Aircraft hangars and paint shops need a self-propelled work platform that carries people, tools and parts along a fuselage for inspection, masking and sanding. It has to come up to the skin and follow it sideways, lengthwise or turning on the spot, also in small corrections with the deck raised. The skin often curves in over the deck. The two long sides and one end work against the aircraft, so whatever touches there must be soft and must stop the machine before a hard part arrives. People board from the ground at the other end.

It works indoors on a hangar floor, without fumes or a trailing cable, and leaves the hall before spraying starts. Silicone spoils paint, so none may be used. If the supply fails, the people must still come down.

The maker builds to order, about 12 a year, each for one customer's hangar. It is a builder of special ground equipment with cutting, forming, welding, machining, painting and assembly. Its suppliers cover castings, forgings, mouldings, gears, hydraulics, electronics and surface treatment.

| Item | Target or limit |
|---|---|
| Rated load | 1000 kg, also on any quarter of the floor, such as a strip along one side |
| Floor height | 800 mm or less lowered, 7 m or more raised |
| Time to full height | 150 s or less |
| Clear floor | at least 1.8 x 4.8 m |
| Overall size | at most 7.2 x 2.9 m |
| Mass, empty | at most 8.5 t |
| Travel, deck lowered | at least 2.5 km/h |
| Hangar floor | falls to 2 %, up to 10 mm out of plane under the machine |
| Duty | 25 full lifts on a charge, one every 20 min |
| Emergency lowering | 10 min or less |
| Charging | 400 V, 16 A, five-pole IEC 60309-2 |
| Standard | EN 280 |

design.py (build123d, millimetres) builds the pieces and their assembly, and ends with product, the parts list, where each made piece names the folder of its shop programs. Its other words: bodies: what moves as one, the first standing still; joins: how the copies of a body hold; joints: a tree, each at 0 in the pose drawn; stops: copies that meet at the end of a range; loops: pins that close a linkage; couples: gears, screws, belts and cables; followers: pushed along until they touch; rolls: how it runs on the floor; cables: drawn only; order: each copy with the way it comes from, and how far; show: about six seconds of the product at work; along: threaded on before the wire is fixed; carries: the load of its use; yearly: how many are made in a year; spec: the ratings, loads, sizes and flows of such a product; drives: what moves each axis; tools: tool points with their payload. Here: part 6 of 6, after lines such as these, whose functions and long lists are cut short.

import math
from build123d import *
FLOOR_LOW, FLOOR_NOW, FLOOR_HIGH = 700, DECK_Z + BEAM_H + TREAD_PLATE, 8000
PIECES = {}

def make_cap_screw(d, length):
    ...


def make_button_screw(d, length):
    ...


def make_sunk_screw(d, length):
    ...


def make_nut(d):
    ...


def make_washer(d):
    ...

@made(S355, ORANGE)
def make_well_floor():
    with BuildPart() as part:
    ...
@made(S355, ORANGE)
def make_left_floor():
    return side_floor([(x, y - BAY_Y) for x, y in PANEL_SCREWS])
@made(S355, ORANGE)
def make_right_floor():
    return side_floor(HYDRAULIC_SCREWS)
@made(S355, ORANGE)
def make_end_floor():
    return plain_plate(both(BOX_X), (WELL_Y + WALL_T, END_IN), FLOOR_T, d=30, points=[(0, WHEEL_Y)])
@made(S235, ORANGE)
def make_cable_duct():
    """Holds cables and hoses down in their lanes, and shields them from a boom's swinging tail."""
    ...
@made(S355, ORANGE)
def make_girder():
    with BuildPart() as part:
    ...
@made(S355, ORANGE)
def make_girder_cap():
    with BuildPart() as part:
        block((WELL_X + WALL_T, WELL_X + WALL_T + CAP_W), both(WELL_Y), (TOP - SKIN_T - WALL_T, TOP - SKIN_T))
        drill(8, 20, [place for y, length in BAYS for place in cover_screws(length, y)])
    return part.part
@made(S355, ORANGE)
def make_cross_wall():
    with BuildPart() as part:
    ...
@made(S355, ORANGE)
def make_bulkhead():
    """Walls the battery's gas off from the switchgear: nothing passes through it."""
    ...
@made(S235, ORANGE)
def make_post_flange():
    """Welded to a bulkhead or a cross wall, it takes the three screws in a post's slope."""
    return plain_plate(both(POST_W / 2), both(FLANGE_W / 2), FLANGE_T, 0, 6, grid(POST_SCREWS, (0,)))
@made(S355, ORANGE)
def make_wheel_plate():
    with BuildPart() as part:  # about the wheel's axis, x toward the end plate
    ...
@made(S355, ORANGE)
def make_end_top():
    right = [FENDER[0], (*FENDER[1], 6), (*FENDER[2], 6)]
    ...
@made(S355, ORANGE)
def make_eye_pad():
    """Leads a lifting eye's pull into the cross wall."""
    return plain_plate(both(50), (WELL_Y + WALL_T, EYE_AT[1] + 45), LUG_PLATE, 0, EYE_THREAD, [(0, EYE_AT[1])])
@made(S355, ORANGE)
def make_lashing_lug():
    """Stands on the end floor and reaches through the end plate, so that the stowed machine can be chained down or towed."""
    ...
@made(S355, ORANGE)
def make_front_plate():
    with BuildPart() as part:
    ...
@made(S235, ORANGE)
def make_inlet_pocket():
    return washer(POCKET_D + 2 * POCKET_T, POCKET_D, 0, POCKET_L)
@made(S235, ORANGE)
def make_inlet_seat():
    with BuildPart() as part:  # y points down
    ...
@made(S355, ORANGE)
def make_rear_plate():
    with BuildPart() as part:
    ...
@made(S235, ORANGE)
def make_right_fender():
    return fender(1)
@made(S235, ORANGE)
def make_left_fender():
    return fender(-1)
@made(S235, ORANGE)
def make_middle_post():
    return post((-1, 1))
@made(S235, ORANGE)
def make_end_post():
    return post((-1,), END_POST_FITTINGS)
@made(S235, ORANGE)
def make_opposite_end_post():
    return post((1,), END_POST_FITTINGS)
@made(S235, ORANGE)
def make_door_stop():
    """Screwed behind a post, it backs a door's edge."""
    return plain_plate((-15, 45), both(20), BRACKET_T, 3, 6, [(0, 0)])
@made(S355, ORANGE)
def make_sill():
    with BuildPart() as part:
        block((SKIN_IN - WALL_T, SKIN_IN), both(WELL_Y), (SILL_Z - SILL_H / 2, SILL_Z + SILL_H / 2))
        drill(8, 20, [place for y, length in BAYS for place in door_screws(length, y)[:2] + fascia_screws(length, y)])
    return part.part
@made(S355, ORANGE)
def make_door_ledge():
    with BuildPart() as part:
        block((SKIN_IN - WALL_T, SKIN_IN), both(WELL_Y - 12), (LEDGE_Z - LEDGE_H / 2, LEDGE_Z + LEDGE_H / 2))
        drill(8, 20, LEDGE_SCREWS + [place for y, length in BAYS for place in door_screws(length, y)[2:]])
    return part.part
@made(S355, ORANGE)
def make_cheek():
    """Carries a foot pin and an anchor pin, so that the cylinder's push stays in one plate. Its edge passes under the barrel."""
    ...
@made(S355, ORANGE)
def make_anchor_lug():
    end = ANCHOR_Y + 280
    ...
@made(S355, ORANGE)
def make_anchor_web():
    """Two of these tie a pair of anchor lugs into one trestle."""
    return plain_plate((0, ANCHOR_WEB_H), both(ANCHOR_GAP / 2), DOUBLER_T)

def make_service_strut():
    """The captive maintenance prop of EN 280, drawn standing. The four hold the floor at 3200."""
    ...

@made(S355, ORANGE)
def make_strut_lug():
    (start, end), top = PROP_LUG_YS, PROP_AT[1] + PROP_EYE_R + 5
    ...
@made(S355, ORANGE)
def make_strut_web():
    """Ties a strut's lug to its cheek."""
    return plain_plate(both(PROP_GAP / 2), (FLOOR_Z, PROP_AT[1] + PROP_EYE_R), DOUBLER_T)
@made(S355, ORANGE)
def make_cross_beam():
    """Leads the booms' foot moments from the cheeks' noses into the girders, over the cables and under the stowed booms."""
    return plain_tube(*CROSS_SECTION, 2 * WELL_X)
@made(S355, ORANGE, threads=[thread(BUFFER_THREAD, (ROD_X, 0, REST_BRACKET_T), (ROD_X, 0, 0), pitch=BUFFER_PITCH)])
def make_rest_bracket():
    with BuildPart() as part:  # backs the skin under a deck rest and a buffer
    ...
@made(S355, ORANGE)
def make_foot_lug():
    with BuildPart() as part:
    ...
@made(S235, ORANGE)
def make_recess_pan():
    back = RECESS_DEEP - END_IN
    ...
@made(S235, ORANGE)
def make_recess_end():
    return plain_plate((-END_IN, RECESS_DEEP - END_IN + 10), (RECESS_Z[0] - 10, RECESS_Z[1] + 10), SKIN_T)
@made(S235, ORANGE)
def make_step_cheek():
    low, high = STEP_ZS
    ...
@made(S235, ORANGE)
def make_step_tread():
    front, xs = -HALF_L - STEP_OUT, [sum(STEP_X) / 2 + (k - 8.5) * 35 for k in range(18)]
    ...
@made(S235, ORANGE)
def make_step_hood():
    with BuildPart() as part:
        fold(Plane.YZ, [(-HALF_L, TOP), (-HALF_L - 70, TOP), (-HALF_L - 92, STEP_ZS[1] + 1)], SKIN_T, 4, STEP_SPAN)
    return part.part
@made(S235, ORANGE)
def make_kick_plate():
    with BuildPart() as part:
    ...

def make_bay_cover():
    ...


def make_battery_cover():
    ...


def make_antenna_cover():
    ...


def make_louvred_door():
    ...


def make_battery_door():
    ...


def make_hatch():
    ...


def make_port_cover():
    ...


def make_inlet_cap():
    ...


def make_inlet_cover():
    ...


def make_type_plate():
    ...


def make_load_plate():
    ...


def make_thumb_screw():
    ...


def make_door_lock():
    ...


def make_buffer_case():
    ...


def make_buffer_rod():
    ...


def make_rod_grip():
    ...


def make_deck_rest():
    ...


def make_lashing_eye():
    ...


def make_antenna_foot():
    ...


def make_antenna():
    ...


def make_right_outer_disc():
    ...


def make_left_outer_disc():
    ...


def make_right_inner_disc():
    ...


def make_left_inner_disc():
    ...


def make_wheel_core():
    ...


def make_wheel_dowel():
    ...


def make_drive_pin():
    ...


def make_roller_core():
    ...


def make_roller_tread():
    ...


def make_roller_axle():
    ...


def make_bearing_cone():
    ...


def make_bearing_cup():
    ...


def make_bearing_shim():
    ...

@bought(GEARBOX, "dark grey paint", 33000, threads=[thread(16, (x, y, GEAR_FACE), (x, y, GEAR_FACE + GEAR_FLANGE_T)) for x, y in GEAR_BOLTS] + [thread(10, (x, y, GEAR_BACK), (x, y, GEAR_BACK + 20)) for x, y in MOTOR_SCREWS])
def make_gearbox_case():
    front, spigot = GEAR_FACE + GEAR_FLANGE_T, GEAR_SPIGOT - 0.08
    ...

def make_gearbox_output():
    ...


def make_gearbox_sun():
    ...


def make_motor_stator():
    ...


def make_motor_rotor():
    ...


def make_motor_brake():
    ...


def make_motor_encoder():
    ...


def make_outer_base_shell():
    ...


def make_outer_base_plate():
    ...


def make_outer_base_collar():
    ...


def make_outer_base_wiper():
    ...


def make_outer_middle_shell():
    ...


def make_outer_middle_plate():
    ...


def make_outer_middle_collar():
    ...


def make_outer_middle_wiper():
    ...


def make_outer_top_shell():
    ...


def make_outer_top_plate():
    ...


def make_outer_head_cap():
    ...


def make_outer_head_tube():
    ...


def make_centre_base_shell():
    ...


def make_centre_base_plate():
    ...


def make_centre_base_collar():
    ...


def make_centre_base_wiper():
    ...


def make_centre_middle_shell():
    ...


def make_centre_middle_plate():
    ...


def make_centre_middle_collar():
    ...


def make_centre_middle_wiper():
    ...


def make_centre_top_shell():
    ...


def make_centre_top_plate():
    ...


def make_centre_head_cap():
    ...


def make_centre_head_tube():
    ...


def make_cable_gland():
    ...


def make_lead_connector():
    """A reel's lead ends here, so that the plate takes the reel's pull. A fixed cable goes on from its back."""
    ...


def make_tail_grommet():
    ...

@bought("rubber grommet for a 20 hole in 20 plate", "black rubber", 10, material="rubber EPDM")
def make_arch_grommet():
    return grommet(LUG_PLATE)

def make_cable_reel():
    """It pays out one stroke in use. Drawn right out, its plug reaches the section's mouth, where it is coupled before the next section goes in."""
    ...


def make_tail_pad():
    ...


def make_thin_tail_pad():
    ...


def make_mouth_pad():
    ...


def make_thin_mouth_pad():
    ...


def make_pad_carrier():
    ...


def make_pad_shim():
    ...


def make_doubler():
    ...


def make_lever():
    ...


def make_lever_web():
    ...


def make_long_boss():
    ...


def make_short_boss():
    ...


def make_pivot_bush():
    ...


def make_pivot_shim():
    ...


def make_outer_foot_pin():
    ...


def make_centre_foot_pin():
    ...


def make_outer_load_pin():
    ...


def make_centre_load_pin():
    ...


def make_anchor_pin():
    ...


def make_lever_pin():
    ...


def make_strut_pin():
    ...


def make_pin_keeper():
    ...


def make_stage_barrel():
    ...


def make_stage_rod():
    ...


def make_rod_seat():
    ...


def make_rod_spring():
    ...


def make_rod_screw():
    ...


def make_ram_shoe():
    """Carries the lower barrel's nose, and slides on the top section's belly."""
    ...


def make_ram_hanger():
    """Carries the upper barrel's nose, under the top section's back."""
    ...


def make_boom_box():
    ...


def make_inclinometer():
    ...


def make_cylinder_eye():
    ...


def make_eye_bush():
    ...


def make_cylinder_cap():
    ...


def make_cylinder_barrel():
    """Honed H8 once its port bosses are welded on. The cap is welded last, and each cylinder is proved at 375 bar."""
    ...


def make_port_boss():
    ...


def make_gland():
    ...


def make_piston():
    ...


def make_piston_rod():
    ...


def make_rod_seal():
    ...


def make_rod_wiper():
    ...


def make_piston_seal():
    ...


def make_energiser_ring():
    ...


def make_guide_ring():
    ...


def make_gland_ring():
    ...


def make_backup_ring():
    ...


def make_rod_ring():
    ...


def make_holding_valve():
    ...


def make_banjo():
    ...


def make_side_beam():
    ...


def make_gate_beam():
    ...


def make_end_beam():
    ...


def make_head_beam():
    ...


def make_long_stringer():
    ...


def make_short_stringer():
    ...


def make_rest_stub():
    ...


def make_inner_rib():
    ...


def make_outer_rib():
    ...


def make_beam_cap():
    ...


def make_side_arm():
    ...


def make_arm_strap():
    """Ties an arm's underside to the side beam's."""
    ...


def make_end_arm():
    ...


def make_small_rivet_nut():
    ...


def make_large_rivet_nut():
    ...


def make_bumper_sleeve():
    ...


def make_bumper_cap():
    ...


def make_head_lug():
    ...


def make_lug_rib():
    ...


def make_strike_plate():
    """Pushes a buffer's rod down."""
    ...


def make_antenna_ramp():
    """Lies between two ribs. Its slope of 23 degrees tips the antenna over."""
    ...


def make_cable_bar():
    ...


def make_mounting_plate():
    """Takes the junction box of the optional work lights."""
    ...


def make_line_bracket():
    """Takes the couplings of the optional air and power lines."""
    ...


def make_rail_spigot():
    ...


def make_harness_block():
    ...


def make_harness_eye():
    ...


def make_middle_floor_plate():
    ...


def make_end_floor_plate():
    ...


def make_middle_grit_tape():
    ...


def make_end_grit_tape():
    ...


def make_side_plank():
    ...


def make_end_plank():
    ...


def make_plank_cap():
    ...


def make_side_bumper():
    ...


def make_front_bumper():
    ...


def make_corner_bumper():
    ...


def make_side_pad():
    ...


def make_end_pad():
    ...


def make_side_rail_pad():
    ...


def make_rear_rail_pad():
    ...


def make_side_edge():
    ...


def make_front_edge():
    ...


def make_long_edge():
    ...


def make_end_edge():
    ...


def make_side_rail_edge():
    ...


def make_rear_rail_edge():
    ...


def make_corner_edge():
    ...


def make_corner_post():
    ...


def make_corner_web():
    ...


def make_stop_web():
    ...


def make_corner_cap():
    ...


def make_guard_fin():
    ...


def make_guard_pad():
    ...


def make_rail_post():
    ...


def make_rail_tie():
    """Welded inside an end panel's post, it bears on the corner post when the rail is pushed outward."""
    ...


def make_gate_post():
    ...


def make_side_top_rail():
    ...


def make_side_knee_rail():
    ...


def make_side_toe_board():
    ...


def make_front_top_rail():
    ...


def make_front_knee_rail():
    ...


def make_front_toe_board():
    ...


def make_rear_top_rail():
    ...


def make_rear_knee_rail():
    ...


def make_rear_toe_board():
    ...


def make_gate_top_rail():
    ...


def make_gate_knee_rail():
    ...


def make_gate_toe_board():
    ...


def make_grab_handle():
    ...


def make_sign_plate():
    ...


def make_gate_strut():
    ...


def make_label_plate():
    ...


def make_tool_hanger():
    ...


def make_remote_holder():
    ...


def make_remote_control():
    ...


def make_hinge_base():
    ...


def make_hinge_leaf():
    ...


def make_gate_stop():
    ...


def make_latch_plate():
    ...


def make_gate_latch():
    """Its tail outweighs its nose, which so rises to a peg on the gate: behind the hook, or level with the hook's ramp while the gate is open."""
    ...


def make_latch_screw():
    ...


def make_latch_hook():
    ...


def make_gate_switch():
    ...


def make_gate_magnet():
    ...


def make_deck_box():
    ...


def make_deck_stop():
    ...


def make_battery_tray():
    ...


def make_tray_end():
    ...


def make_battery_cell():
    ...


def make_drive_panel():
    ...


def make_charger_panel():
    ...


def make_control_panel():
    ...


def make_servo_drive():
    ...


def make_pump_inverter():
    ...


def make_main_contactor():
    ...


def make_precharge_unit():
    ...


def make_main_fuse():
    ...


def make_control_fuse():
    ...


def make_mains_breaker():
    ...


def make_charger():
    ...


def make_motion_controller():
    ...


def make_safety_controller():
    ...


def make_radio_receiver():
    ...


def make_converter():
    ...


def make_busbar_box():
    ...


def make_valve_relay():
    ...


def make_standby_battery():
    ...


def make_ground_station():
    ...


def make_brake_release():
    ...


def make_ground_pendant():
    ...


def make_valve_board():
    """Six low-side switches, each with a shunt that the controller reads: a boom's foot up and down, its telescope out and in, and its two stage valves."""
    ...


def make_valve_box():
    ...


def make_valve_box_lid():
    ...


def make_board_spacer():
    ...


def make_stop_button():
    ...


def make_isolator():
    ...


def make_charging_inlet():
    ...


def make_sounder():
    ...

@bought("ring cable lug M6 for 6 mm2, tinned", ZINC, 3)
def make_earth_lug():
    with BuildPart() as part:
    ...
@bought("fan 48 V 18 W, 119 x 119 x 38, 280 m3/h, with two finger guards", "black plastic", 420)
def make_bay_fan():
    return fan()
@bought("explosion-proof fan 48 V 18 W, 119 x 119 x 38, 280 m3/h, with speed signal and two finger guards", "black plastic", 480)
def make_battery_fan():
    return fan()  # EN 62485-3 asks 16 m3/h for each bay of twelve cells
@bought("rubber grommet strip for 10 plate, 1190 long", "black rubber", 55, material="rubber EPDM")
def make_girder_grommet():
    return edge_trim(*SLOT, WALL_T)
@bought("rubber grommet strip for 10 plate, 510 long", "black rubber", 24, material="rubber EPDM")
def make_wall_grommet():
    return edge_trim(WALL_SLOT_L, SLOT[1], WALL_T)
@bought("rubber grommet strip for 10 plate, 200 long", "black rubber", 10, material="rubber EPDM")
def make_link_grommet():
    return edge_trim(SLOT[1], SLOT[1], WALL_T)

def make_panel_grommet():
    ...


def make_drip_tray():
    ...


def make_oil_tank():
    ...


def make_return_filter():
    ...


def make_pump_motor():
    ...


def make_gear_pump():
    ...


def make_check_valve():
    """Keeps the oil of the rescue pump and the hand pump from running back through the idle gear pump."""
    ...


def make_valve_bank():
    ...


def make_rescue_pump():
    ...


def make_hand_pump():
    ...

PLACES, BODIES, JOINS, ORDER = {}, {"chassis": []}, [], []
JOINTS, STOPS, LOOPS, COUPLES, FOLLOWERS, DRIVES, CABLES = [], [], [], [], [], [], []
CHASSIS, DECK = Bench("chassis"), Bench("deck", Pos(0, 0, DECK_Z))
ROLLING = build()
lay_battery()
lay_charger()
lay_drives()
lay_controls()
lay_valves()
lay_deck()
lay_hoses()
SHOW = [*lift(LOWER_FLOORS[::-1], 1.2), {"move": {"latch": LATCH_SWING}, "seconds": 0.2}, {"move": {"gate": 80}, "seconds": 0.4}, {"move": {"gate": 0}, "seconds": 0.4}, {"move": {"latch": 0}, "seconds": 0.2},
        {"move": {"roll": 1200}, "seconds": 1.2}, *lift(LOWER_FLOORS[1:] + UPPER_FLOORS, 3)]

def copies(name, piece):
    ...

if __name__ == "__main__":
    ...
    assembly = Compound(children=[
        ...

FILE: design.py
        *copies("Gearbox output", make_gearbox_output()),  # Gearbox output
        *copies("Gearbox sun", make_gearbox_sun()),  # Gearbox sun
        *copies("Motor stator", make_motor_stator()),  # Motor stator
        *copies("Motor rotor", make_motor_rotor()),  # Motor rotor
        *copies("Motor brake", make_motor_brake()),  # Motor brake
        *copies("Motor encoder", make_motor_encoder()),  # Motor encoder
        *copies("Cap screw M10x30", make_cap_screw(10, 30)),  # Cap screw M10x30
        *copies("Drive pin", make_drive_pin()),  # Drive pin
        *copies("Cap screw M16x35", make_cap_screw(16, 35)),  # Cap screw M16x35
        *copies("Wheel core", make_wheel_core()),  # Wheel core
        *copies("Wheel dowel", make_wheel_dowel()),  # Wheel dowel
        *copies("Left outer disc", make_left_outer_disc()),  # Left outer disc
        *copies("Cap screw M8x20", make_cap_screw(8, 20)),  # Cap screw M8x20
        *copies("Left inner disc", make_left_inner_disc()),  # Left inner disc
        *copies("Roller core", make_roller_core()),  # Roller core
        *copies("Roller tread", make_roller_tread()),  # Roller tread
        *copies("Bearing cup", make_bearing_cup()),  # Bearing cup
        *copies("Bearing cone", make_bearing_cone()),  # Bearing cone
        *copies("Bearing shim", make_bearing_shim()),  # Bearing shim
        *copies("Roller axle", make_roller_axle()),  # Roller axle
        *copies("Washer M16", make_washer(16)),  # Washer M16
        *copies("Cap screw M16x90", make_cap_screw(16, 90)),  # Cap screw M16x90
        *copies("Right outer disc", make_right_outer_disc()),  # Right outer disc
        *copies("Right inner disc", make_right_inner_disc()),  # Right inner disc
        *copies("Service strut", make_service_strut()),  # Service strut
        *copies("Strut pin", make_strut_pin()),  # Strut pin
        *copies("Pin keeper", make_pin_keeper()),  # Pin keeper
        *copies("Cap screw M10x25", make_cap_screw(10, 25)),  # Cap screw M10x25
        *copies("Centre top shell", make_centre_top_shell()),  # Centre top shell
        *copies("Centre top plate", make_centre_top_plate()),  # Centre top plate
        *copies("Ram hanger", make_ram_hanger()),  # Ram hanger
        *copies("Centre head tube", make_centre_head_tube()),  # Centre head tube
        *copies("Centre head cap", make_centre_head_cap()),  # Centre head cap
        *copies("Cable gland", make_cable_gland()),  # Cable gland
        *copies("Pivot bush", make_pivot_bush()),  # Pivot bush
        *copies("Pad shim", make_pad_shim()),  # Pad shim
        *copies("Tail pad", make_tail_pad()),  # Tail pad
        *copies("Thin tail pad", make_thin_tail_pad()),  # Thin tail pad
        *copies("Cap screw M5x16", make_cap_screw(5, 16)),  # Cap screw M5x16
        *copies("Lead connector", make_lead_connector()),  # Lead connector
        *copies("Stage rod", make_stage_rod()),  # Stage rod
        *copies("Stage barrel", make_stage_barrel()),  # Stage barrel
        *copies("Cap screw M10x40", make_cap_screw(10, 40)),  # Cap screw M10x40
        *copies("Centre middle shell", make_centre_middle_shell()),  # Centre middle shell
        *copies("Centre middle plate", make_centre_middle_plate()),  # Centre middle plate
        *copies("Centre middle collar", make_centre_middle_collar()),  # Centre middle collar
        *copies("Cable reel", make_cable_reel()),  # Cable reel
        *copies("Cap screw M6x35", make_cap_screw(6, 35)),  # Cap screw M6x35
        *copies("Ram shoe", make_ram_shoe()),  # Ram shoe
        *copies("Cap screw M8x35", make_cap_screw(8, 35)),  # Cap screw M8x35
        *copies("Rod seat", make_rod_seat()),  # Rod seat
        *copies("Rod spring", make_rod_spring()),  # Rod spring
        *copies("Rod screw", make_rod_screw()),  # Rod screw
        *copies("Mouth pad", make_mouth_pad()),  # Mouth pad
        *copies("Thin mouth pad", make_thin_mouth_pad()),  # Thin mouth pad
        *copies("Pad carrier", make_pad_carrier()),  # Pad carrier
        *copies("Button screw M8x20", make_button_screw(8, 20)),  # Button screw M8x20
        *copies("Centre middle wiper", make_centre_middle_wiper()),  # Centre middle wiper
        *copies("Centre base shell", make_centre_base_shell()),  # Centre base shell
        *copies("Centre base plate", make_centre_base_plate()),  # Centre base plate
        *copies("Centre base collar", make_centre_base_collar()),  # Centre base collar
        *copies("Doubler", make_doubler()),  # Doubler
        *copies("Long boss", make_long_boss()),  # Long boss
        *copies("Lever", make_lever()),  # Lever
        *copies("Lever web", make_lever_web()),  # Lever web
        *copies("Boom box", make_boom_box()),  # Boom box
        *copies("Cap screw M5x12", make_cap_screw(5, 12)),  # Cap screw M5x12
        *copies("Tail grommet", make_tail_grommet()),  # Tail grommet
        *copies("Centre base wiper", make_centre_base_wiper()),  # Centre base wiper
        *copies("Pivot shim", make_pivot_shim()),  # Pivot shim
        *copies("Centre foot pin", make_centre_foot_pin()),  # Centre foot pin
        *copies("Outer top shell", make_outer_top_shell()),  # Outer top shell
        *copies("Outer top plate", make_outer_top_plate()),  # Outer top plate
        *copies("Outer head tube", make_outer_head_tube()),  # Outer head tube
        *copies("Outer head cap", make_outer_head_cap()),  # Outer head cap
        *copies("Outer middle shell", make_outer_middle_shell()),  # Outer middle shell
        *copies("Outer middle plate", make_outer_middle_plate()),  # Outer middle plate
        *copies("Outer middle collar", make_outer_middle_collar()),  # Outer middle collar
        *copies("Outer middle wiper", make_outer_middle_wiper()),  # Outer middle wiper
        *copies("Outer base shell", make_outer_base_shell()),  # Outer base shell
        *copies("Outer base plate", make_outer_base_plate()),  # Outer base plate
        *copies("Outer base collar", make_outer_base_collar()),  # Outer base collar
        *copies("Short boss", make_short_boss()),  # Short boss
        *copies("Outer base wiper", make_outer_base_wiper()),  # Outer base wiper
        *copies("Outer foot pin", make_outer_foot_pin()),  # Outer foot pin
        *copies("Gland", make_gland()),  # Gland
        *copies("Rod seal", make_rod_seal()),  # Rod seal
        *copies("Rod wiper", make_rod_wiper()),  # Rod wiper
        *copies("Backup ring", make_backup_ring()),  # Backup ring
        *copies("Gland ring", make_gland_ring()),  # Gland ring
        *copies("Piston rod", make_piston_rod()),  # Piston rod
        *copies("Cylinder eye", make_cylinder_eye()),  # Cylinder eye
        *copies("Eye bush", make_eye_bush()),  # Eye bush
        *copies("Rod ring", make_rod_ring()),  # Rod ring
        *copies("Piston", make_piston()),  # Piston
        *copies("Guide ring", make_guide_ring()),  # Guide ring
        *copies("Energiser ring", make_energiser_ring()),  # Energiser ring
        *copies("Piston seal", make_piston_seal()),  # Piston seal
        *copies("Nut M24", make_nut(24)),  # Nut M24
        *copies("Cylinder barrel", make_cylinder_barrel()),  # Cylinder barrel
        *copies("Port boss", make_port_boss()),  # Port boss
        *copies("Cylinder cap", make_cylinder_cap()),  # Cylinder cap
        *copies("Holding valve", make_holding_valve()),  # Holding valve
        *copies("Banjo", make_banjo()),  # Banjo
        *copies("Anchor pin", make_anchor_pin()),  # Anchor pin
        *copies("Lever pin", make_lever_pin()),  # Lever pin
        *copies("Battery tray", make_battery_tray()),  # Battery tray
        *copies("Tray end", make_tray_end()),  # Tray end
        *copies("Battery cell", make_battery_cell()),  # Battery cell
        *copies("Cap screw M8x12", make_cap_screw(8, 12)),  # Cap screw M8x12
        *copies("Control panel", make_control_panel()),  # Control panel
        *copies("Panel grommet", make_panel_grommet()),  # Panel grommet
        *copies("Cap screw M8x14", make_cap_screw(8, 14)),  # Cap screw M8x14
        *copies("Valve relay", make_valve_relay()),  # Valve relay
        *copies("Safety controller", make_safety_controller()),  # Safety controller
        *copies("Motion controller", make_motion_controller()),  # Motion controller
        *copies("Radio receiver", make_radio_receiver()),  # Radio receiver
        *copies("Converter", make_converter()),  # Converter
        *copies("Cap screw M6x10", make_cap_screw(6, 10)),  # Cap screw M6x10
        *copies("Charger panel", make_charger_panel()),  # Charger panel
        *copies("Charger", make_charger()),  # Charger
        *copies("Mains breaker", make_mains_breaker()),  # Mains breaker
        *copies("Ground station", make_ground_station()),  # Ground station
        *copies("Brake release", make_brake_release()),  # Brake release
        *copies("Standby battery", make_standby_battery()),  # Standby battery
        *copies("Drive panel", make_drive_panel()),  # Drive panel
        *copies("Servo drive", make_servo_drive()),  # Servo drive
        *copies("Busbar box", make_busbar_box()),  # Busbar box
        *copies("Pump inverter", make_pump_inverter()),  # Pump inverter
        *copies("Control fuse", make_control_fuse()),  # Control fuse
        *copies("Main contactor", make_main_contactor()),  # Main contactor
        *copies("Main fuse", make_main_fuse()),  # Main fuse
        *copies("Precharge unit", make_precharge_unit()),  # Precharge unit

        *copies("Ground pendant", make_ground_pendant()),  # Ground pendant
        *copies("Valve box", make_valve_box()),  # Valve box
        *copies("Board spacer", make_board_spacer()),  # Board spacer
        *copies("Valve board", make_valve_board()),  # Valve board
        *copies("Cap screw M3x6", make_cap_screw(3, 6)),  # Cap screw M3x6
        *copies("Valve box lid", make_valve_box_lid()),  # Valve box lid
        *copies("Cap screw M6x20", make_cap_screw(6, 20)),  # Cap screw M6x20
        *copies("Drip tray", make_drip_tray()),  # Drip tray
        *copies("Pump motor", make_pump_motor()),  # Pump motor
        *copies("Gear pump", make_gear_pump()),  # Gear pump
        *copies("Check valve", make_check_valve()),  # Check valve
        *copies("Oil tank", make_oil_tank()),  # Oil tank
        *copies("Rescue pump", make_rescue_pump()),  # Rescue pump
        *copies("Hand pump", make_hand_pump()),  # Hand pump
        *copies("Valve bank", make_valve_bank()),  # Valve bank
        *copies("Return filter", make_return_filter()),  # Return filter
        *copies("Charging inlet", make_charging_inlet()),  # Charging inlet
        *copies("Sounder", make_sounder()),  # Sounder
        *copies("Isolator", make_isolator()),  # Isolator
        *copies("Stop button", make_stop_button()),  # Stop button
        *copies("Buffer case", make_buffer_case()),  # Buffer case
        *copies("Buffer rod", make_buffer_rod()),  # Buffer rod
        *copies("Rod grip", make_rod_grip()),  # Rod grip
        *copies("Deck rest", make_deck_rest()),  # Deck rest
        *copies("Nut M10", make_nut(10)),  # Nut M10
        *copies("Lashing eye", make_lashing_eye()),  # Lashing eye
        *copies("Hatch", make_hatch()),  # Hatch
        *copies("Bay cover", make_bay_cover()),  # Bay cover
        *copies("Louvred door", make_louvred_door()),  # Louvred door
        *copies("Door lock", make_door_lock()),  # Door lock
        *copies("Thumb screw", make_thumb_screw()),  # Thumb screw
        *copies("Battery cover", make_battery_cover()),  # Battery cover
        *copies("Battery door", make_battery_door()),  # Battery door
        *copies("Antenna cover", make_antenna_cover()),  # Antenna cover
        *copies("Antenna foot", make_antenna_foot()),  # Antenna foot
        *copies("Antenna", make_antenna()),  # Antenna
        *copies("Nut M12", make_nut(12)),  # Nut M12
        *copies("Inlet cover", make_inlet_cover()),  # Inlet cover
        *copies("Inlet cap", make_inlet_cap()),  # Inlet cap
        *copies("Port cover", make_port_cover()),  # Port cover
        *copies("Type plate", make_type_plate()),  # Type plate
        *copies("Button screw M5x6", make_button_screw(5, 6)),  # Button screw M5x6
        *copies("Head beam", make_head_beam()),  # Head beam
        *copies("Long stringer", make_long_stringer()),  # Long stringer
        *copies("Side beam", make_side_beam()),  # Side beam
        *copies("Gate beam", make_gate_beam()),  # Gate beam
        *copies("End beam", make_end_beam()),  # End beam
        *copies("Short stringer", make_short_stringer()),  # Short stringer
        *copies("Inner rib", make_inner_rib()),  # Inner rib
        *copies("Outer rib", make_outer_rib()),  # Outer rib
        *copies("Antenna ramp", make_antenna_ramp()),  # Antenna ramp
        *copies("Cable bar", make_cable_bar()),  # Cable bar
        *copies("Mounting plate", make_mounting_plate()),  # Mounting plate
        *copies("Line bracket", make_line_bracket()),  # Line bracket
        *copies("Rest stub", make_rest_stub()),  # Rest stub
        *copies("Strike plate", make_strike_plate()),  # Strike plate
        *copies("Beam cap", make_beam_cap()),  # Beam cap
        *copies("Head lug", make_head_lug()),  # Head lug
        *copies("Lug rib", make_lug_rib()),  # Lug rib
        *copies("Side arm", make_side_arm()),  # Side arm
        *copies("End arm", make_end_arm()),  # End arm
        *copies("Rail spigot", make_rail_spigot()),  # Rail spigot
        *copies("Harness block", make_harness_block()),  # Harness block
        *copies("Corner post", make_corner_post()),  # Corner post
        *copies("Corner web", make_corner_web()),  # Corner web
        *copies("Corner cap", make_corner_cap()),  # Corner cap
        *copies("Guard fin", make_guard_fin()),  # Guard fin
        *copies("Stop web", make_stop_web()),  # Stop web
        *copies("Grab handle", make_grab_handle()),  # Grab handle
        *copies("Latch hook", make_latch_hook()),  # Latch hook
        *copies("Centre load pin", make_centre_load_pin()),  # Centre load pin
        *copies("Outer load pin", make_outer_load_pin()),  # Outer load pin
        *copies("Small rivet nut", make_small_rivet_nut()),  # Small rivet nut
        *copies("End floor plate", make_end_floor_plate()),  # End floor plate
        *copies("Sunk screw M6x20", make_sunk_screw(6, 20)),  # Sunk screw M6x20
        *copies("End grit tape", make_end_grit_tape()),  # End grit tape
        *copies("Middle floor plate", make_middle_floor_plate()),  # Middle floor plate
        *copies("Middle grit tape", make_middle_grit_tape()),  # Middle grit tape
        *copies("Harness eye", make_harness_eye()),  # Harness eye
        *copies("Side top rail", make_side_top_rail()),  # Side top rail
        *copies("Rail post", make_rail_post()),  # Rail post
        *copies("Side knee rail", make_side_knee_rail()),  # Side knee rail
        *copies("Side toe board", make_side_toe_board()),  # Side toe board
        *copies("Tool hanger", make_tool_hanger()),  # Tool hanger
        *copies("Rear top rail", make_rear_top_rail()),  # Rear top rail
        *copies("Rear knee rail", make_rear_knee_rail()),  # Rear knee rail
        *copies("Rear toe board", make_rear_toe_board()),  # Rear toe board
        *copies("Label plate", make_label_plate()),  # Label plate
        *copies("Rail tie", make_rail_tie()),  # Rail tie
        *copies("Front top rail", make_front_top_rail()),  # Front top rail
        *copies("Front knee rail", make_front_knee_rail()),  # Front knee rail
        *copies("Front toe board", make_front_toe_board()),  # Front toe board
        *copies("Remote holder", make_remote_holder()),  # Remote holder
        *copies("Remote control", make_remote_control()),  # Remote control
        *copies("Gate top rail", make_gate_top_rail()),  # Gate top rail
        *copies("Gate post", make_gate_post()),  # Gate post
        *copies("Gate knee rail", make_gate_knee_rail()),  # Gate knee rail
        *copies("Gate toe board", make_gate_toe_board()),  # Gate toe board
        *copies("Gate strut", make_gate_strut()),  # Gate strut
        *copies("Sign plate", make_sign_plate()),  # Sign plate
        *copies("Gate stop", make_gate_stop()),  # Gate stop
        *copies("Latch plate", make_latch_plate()),  # Latch plate
        *copies("Hinge base", make_hinge_base()),  # Hinge base
        *copies("Hinge leaf", make_hinge_leaf()),  # Hinge leaf
        *copies("Gate magnet", make_gate_magnet()),  # Gate magnet
        *copies("Load plate", make_load_plate()),  # Load plate
        *copies("Gate latch", make_gate_latch()),  # Gate latch
        *copies("Latch screw", make_latch_screw()),  # Latch screw
        *copies("Side plank", make_side_plank()),  # Side plank
        *copies("Button screw M6x16", make_button_screw(6, 16)),  # Button screw M6x16
        *copies("Plank cap", make_plank_cap()),  # Plank cap
        *copies("End plank", make_end_plank()),  # End plank
        *copies("Side pad", make_side_pad()),  # Side pad
        *copies("Long edge", make_long_edge()),  # Long edge
        *copies("End pad", make_end_pad()),  # End pad
        *copies("End edge", make_end_edge()),  # End edge
        *copies("Side rail pad", make_side_rail_pad()),  # Side rail pad
        *copies("Side rail edge", make_side_rail_edge()),  # Side rail edge
        *copies("Rear rail pad", make_rear_rail_pad()),  # Rear rail pad
        *copies("Rear rail edge", make_rear_rail_edge()),  # Rear rail edge
        *copies("Large rivet nut", make_large_rivet_nut()),  # Large rivet nut
        *copies("Front bumper", make_front_bumper()),  # Front bumper
        *copies("Corner bumper", make_corner_bumper()),  # Corner bumper
        *copies("Front edge", make_front_edge()),  # Front edge
        *copies("Side bumper", make_side_bumper()),  # Side bumper
        *copies("Side edge", make_side_edge()),  # Side edge
        *copies("Bumper sleeve", make_bumper_sleeve()),  # Bumper sleeve
        *copies("Washer M8", make_washer(8)),  # Washer M8
        *copies("Button screw M8x25", make_button_screw(8, 25)),  # Button screw M8x25
        *copies("Bumper cap", make_bumper_cap()),  # Bumper cap
        *copies("Arm strap", make_arm_strap()),  # Arm strap
        *copies("Guard pad", make_guard_pad()),  # Guard pad
        *copies("Corner edge", make_corner_edge()),  # Corner edge
        *copies("Gate switch", make_gate_switch()),  # Gate switch
        *copies("Inclinometer", make_inclinometer()),  # Inclinometer
        *copies("Deck box", make_deck_box()),  # Deck box
        *copies("Deck stop", make_deck_stop()),  # Deck stop
        *copies("Cap screw M5x8", make_cap_screw(5, 8)),  # Cap screw M5x8
    ])

product = {
    "name": "Omnidirectional work platform with three telescopic booms",
    "yearly": 12,

    "pieces": PIECES,
    "bodies": BODIES,
    "joins": JOINS,
    "joints": JOINTS,
    "stops": STOPS,
    "loops": LOOPS,
    "couples": COUPLES,
    "followers": FOLLOWERS,
    "drives": DRIVES,
    "tools": [{"on": "Middle floor plate-1", "at": [0, 0, FLOOR_NOW], "payload_kg": 1000}],
    "rolls": {"along": [0, 1, 0], "wheels": ROLLING},  # it also runs sideways and turns on the spot
    # 48 V, 500 A (1200 A for 2 s), 120 mm2: 24 cells, main fuse, isolator, main contactor, busbar box. It lifts or travels, never both.
    # From the busbar box each servo drive has its own 125 A fuse and 35 mm2 pair, and the pump inverter 355 A and 95 mm2.
    # Before each closing of the contactor, the safety controller charges the drives' links past it through the precharge unit, at 10 A and less, and waits until they are within 2.5 V.
    # 48 V, 100 A into the battery, through the 125 A fuse: the charger, which draws 9 A of 400 V from the inlet through the breaker. The inlet's earth has its own screw on the chassis.
    # While the charger has mains, its inhibit contact makes the safety controller bar travel. It charges only while both battery fans turn, and runs them an hour longer.
    # 24 V, 25 A: converter, tapped ahead of the contactor through the 20 A fuse, then the standby battery, then radio receiver, both controllers and the valve relay.
    # Each wheel motor (300 A peak) and its brake: its servo drive, orange cable. Its two-channel encoder: the same drive, green cable.
    # Towing, at 1 km/h: the keyed brake release feeds each brake (24 V, 1.2 A) by a grey cable of its own, from the standby battery or its jump socket.
    # Pump motor (450 A peak): pump inverter, three orange cores of 70 mm2. Fans: the battery's and the charger bay's from the charger, the other three from the 2 A fuse.
    # The valve bank's coils and each boom's two stage valves (0.8 A each): that boom's valve board. The motion controller reads each shunt, regulates the current and finds a shorted switch.
    # The boards' supply passes the valve relay, which is the safety controller's second way to shut every valve.
    # Each ram's length transducer and stage valve: its lead to the boom box, and from there one cable to the motion controller (CANopen) and one to the valve board.
    # Load pins, switching edges, gate switch, deck stop and the deck's inclinometer: deck box, then over two reels down the centre boom to the safety controller.
    # At 1100 kg on the deck, or when a pin shows the booms forcing against each other, 10 kN along the deck, it stops all movement, sounds and flashes (EN 280: by 120 %).
    # Stop buttons on two corners, deck, pendant and remote, and the edges: safety controller, which drops contactor and valve relay and takes the drives' torque away.
    # With the deck off its rests, the speed monitor holds travel to 0.15 m/s: after an edge is touched the machine stands within 26 mm.
    # Sounder: safety controller, which halts the sinking deck 300 over the chassis and warns for 3 s.
    # Ground station: its key overrides the remote, and its pendant reaches 5 m clear of the deck, on the side that has no rim.
    # Emergency lowering, one button: the standby battery feeds controllers, valves and rescue pump (24 V, 45 A), which bring the deck down level from 8 m in 8 minutes, on 8 Ah.
    # With the controls dead: the rescue pump's own button, or with no power at all the hand pump, and the valve bank's levers in turn. The stage valves stand open without current.
    # Oil, 28 l/min shared among the axes: tank, pump, check valve, valve bank, holding valves, cylinders, and back through the filter. Both centre foot cylinders share one section.
    "cables": CABLES,
    "order": ORDER,  # roller axles, piston nuts, the latch's pivot and all screws of wheels, drives and booms go in with threadlocker
    "carries": [{"on": ["Middle floor plate-1", "End floor plate-1", "End floor plate-2"], "newtons": 9810}],
    "show": SHOW,  # the whole lift takes 120 s
    "spec": {"grams": 7000000, "volts": 48,
             "loads": [{"in": "Cylinder barrel-1", "bar": 250}, {"on": "Side top rail-1", "newtons": 500, "way": [-1, 0, 0]}, {"on": "Rear top rail-1", "newtons": 2000, "way": [0, 1, 0]}]},
}
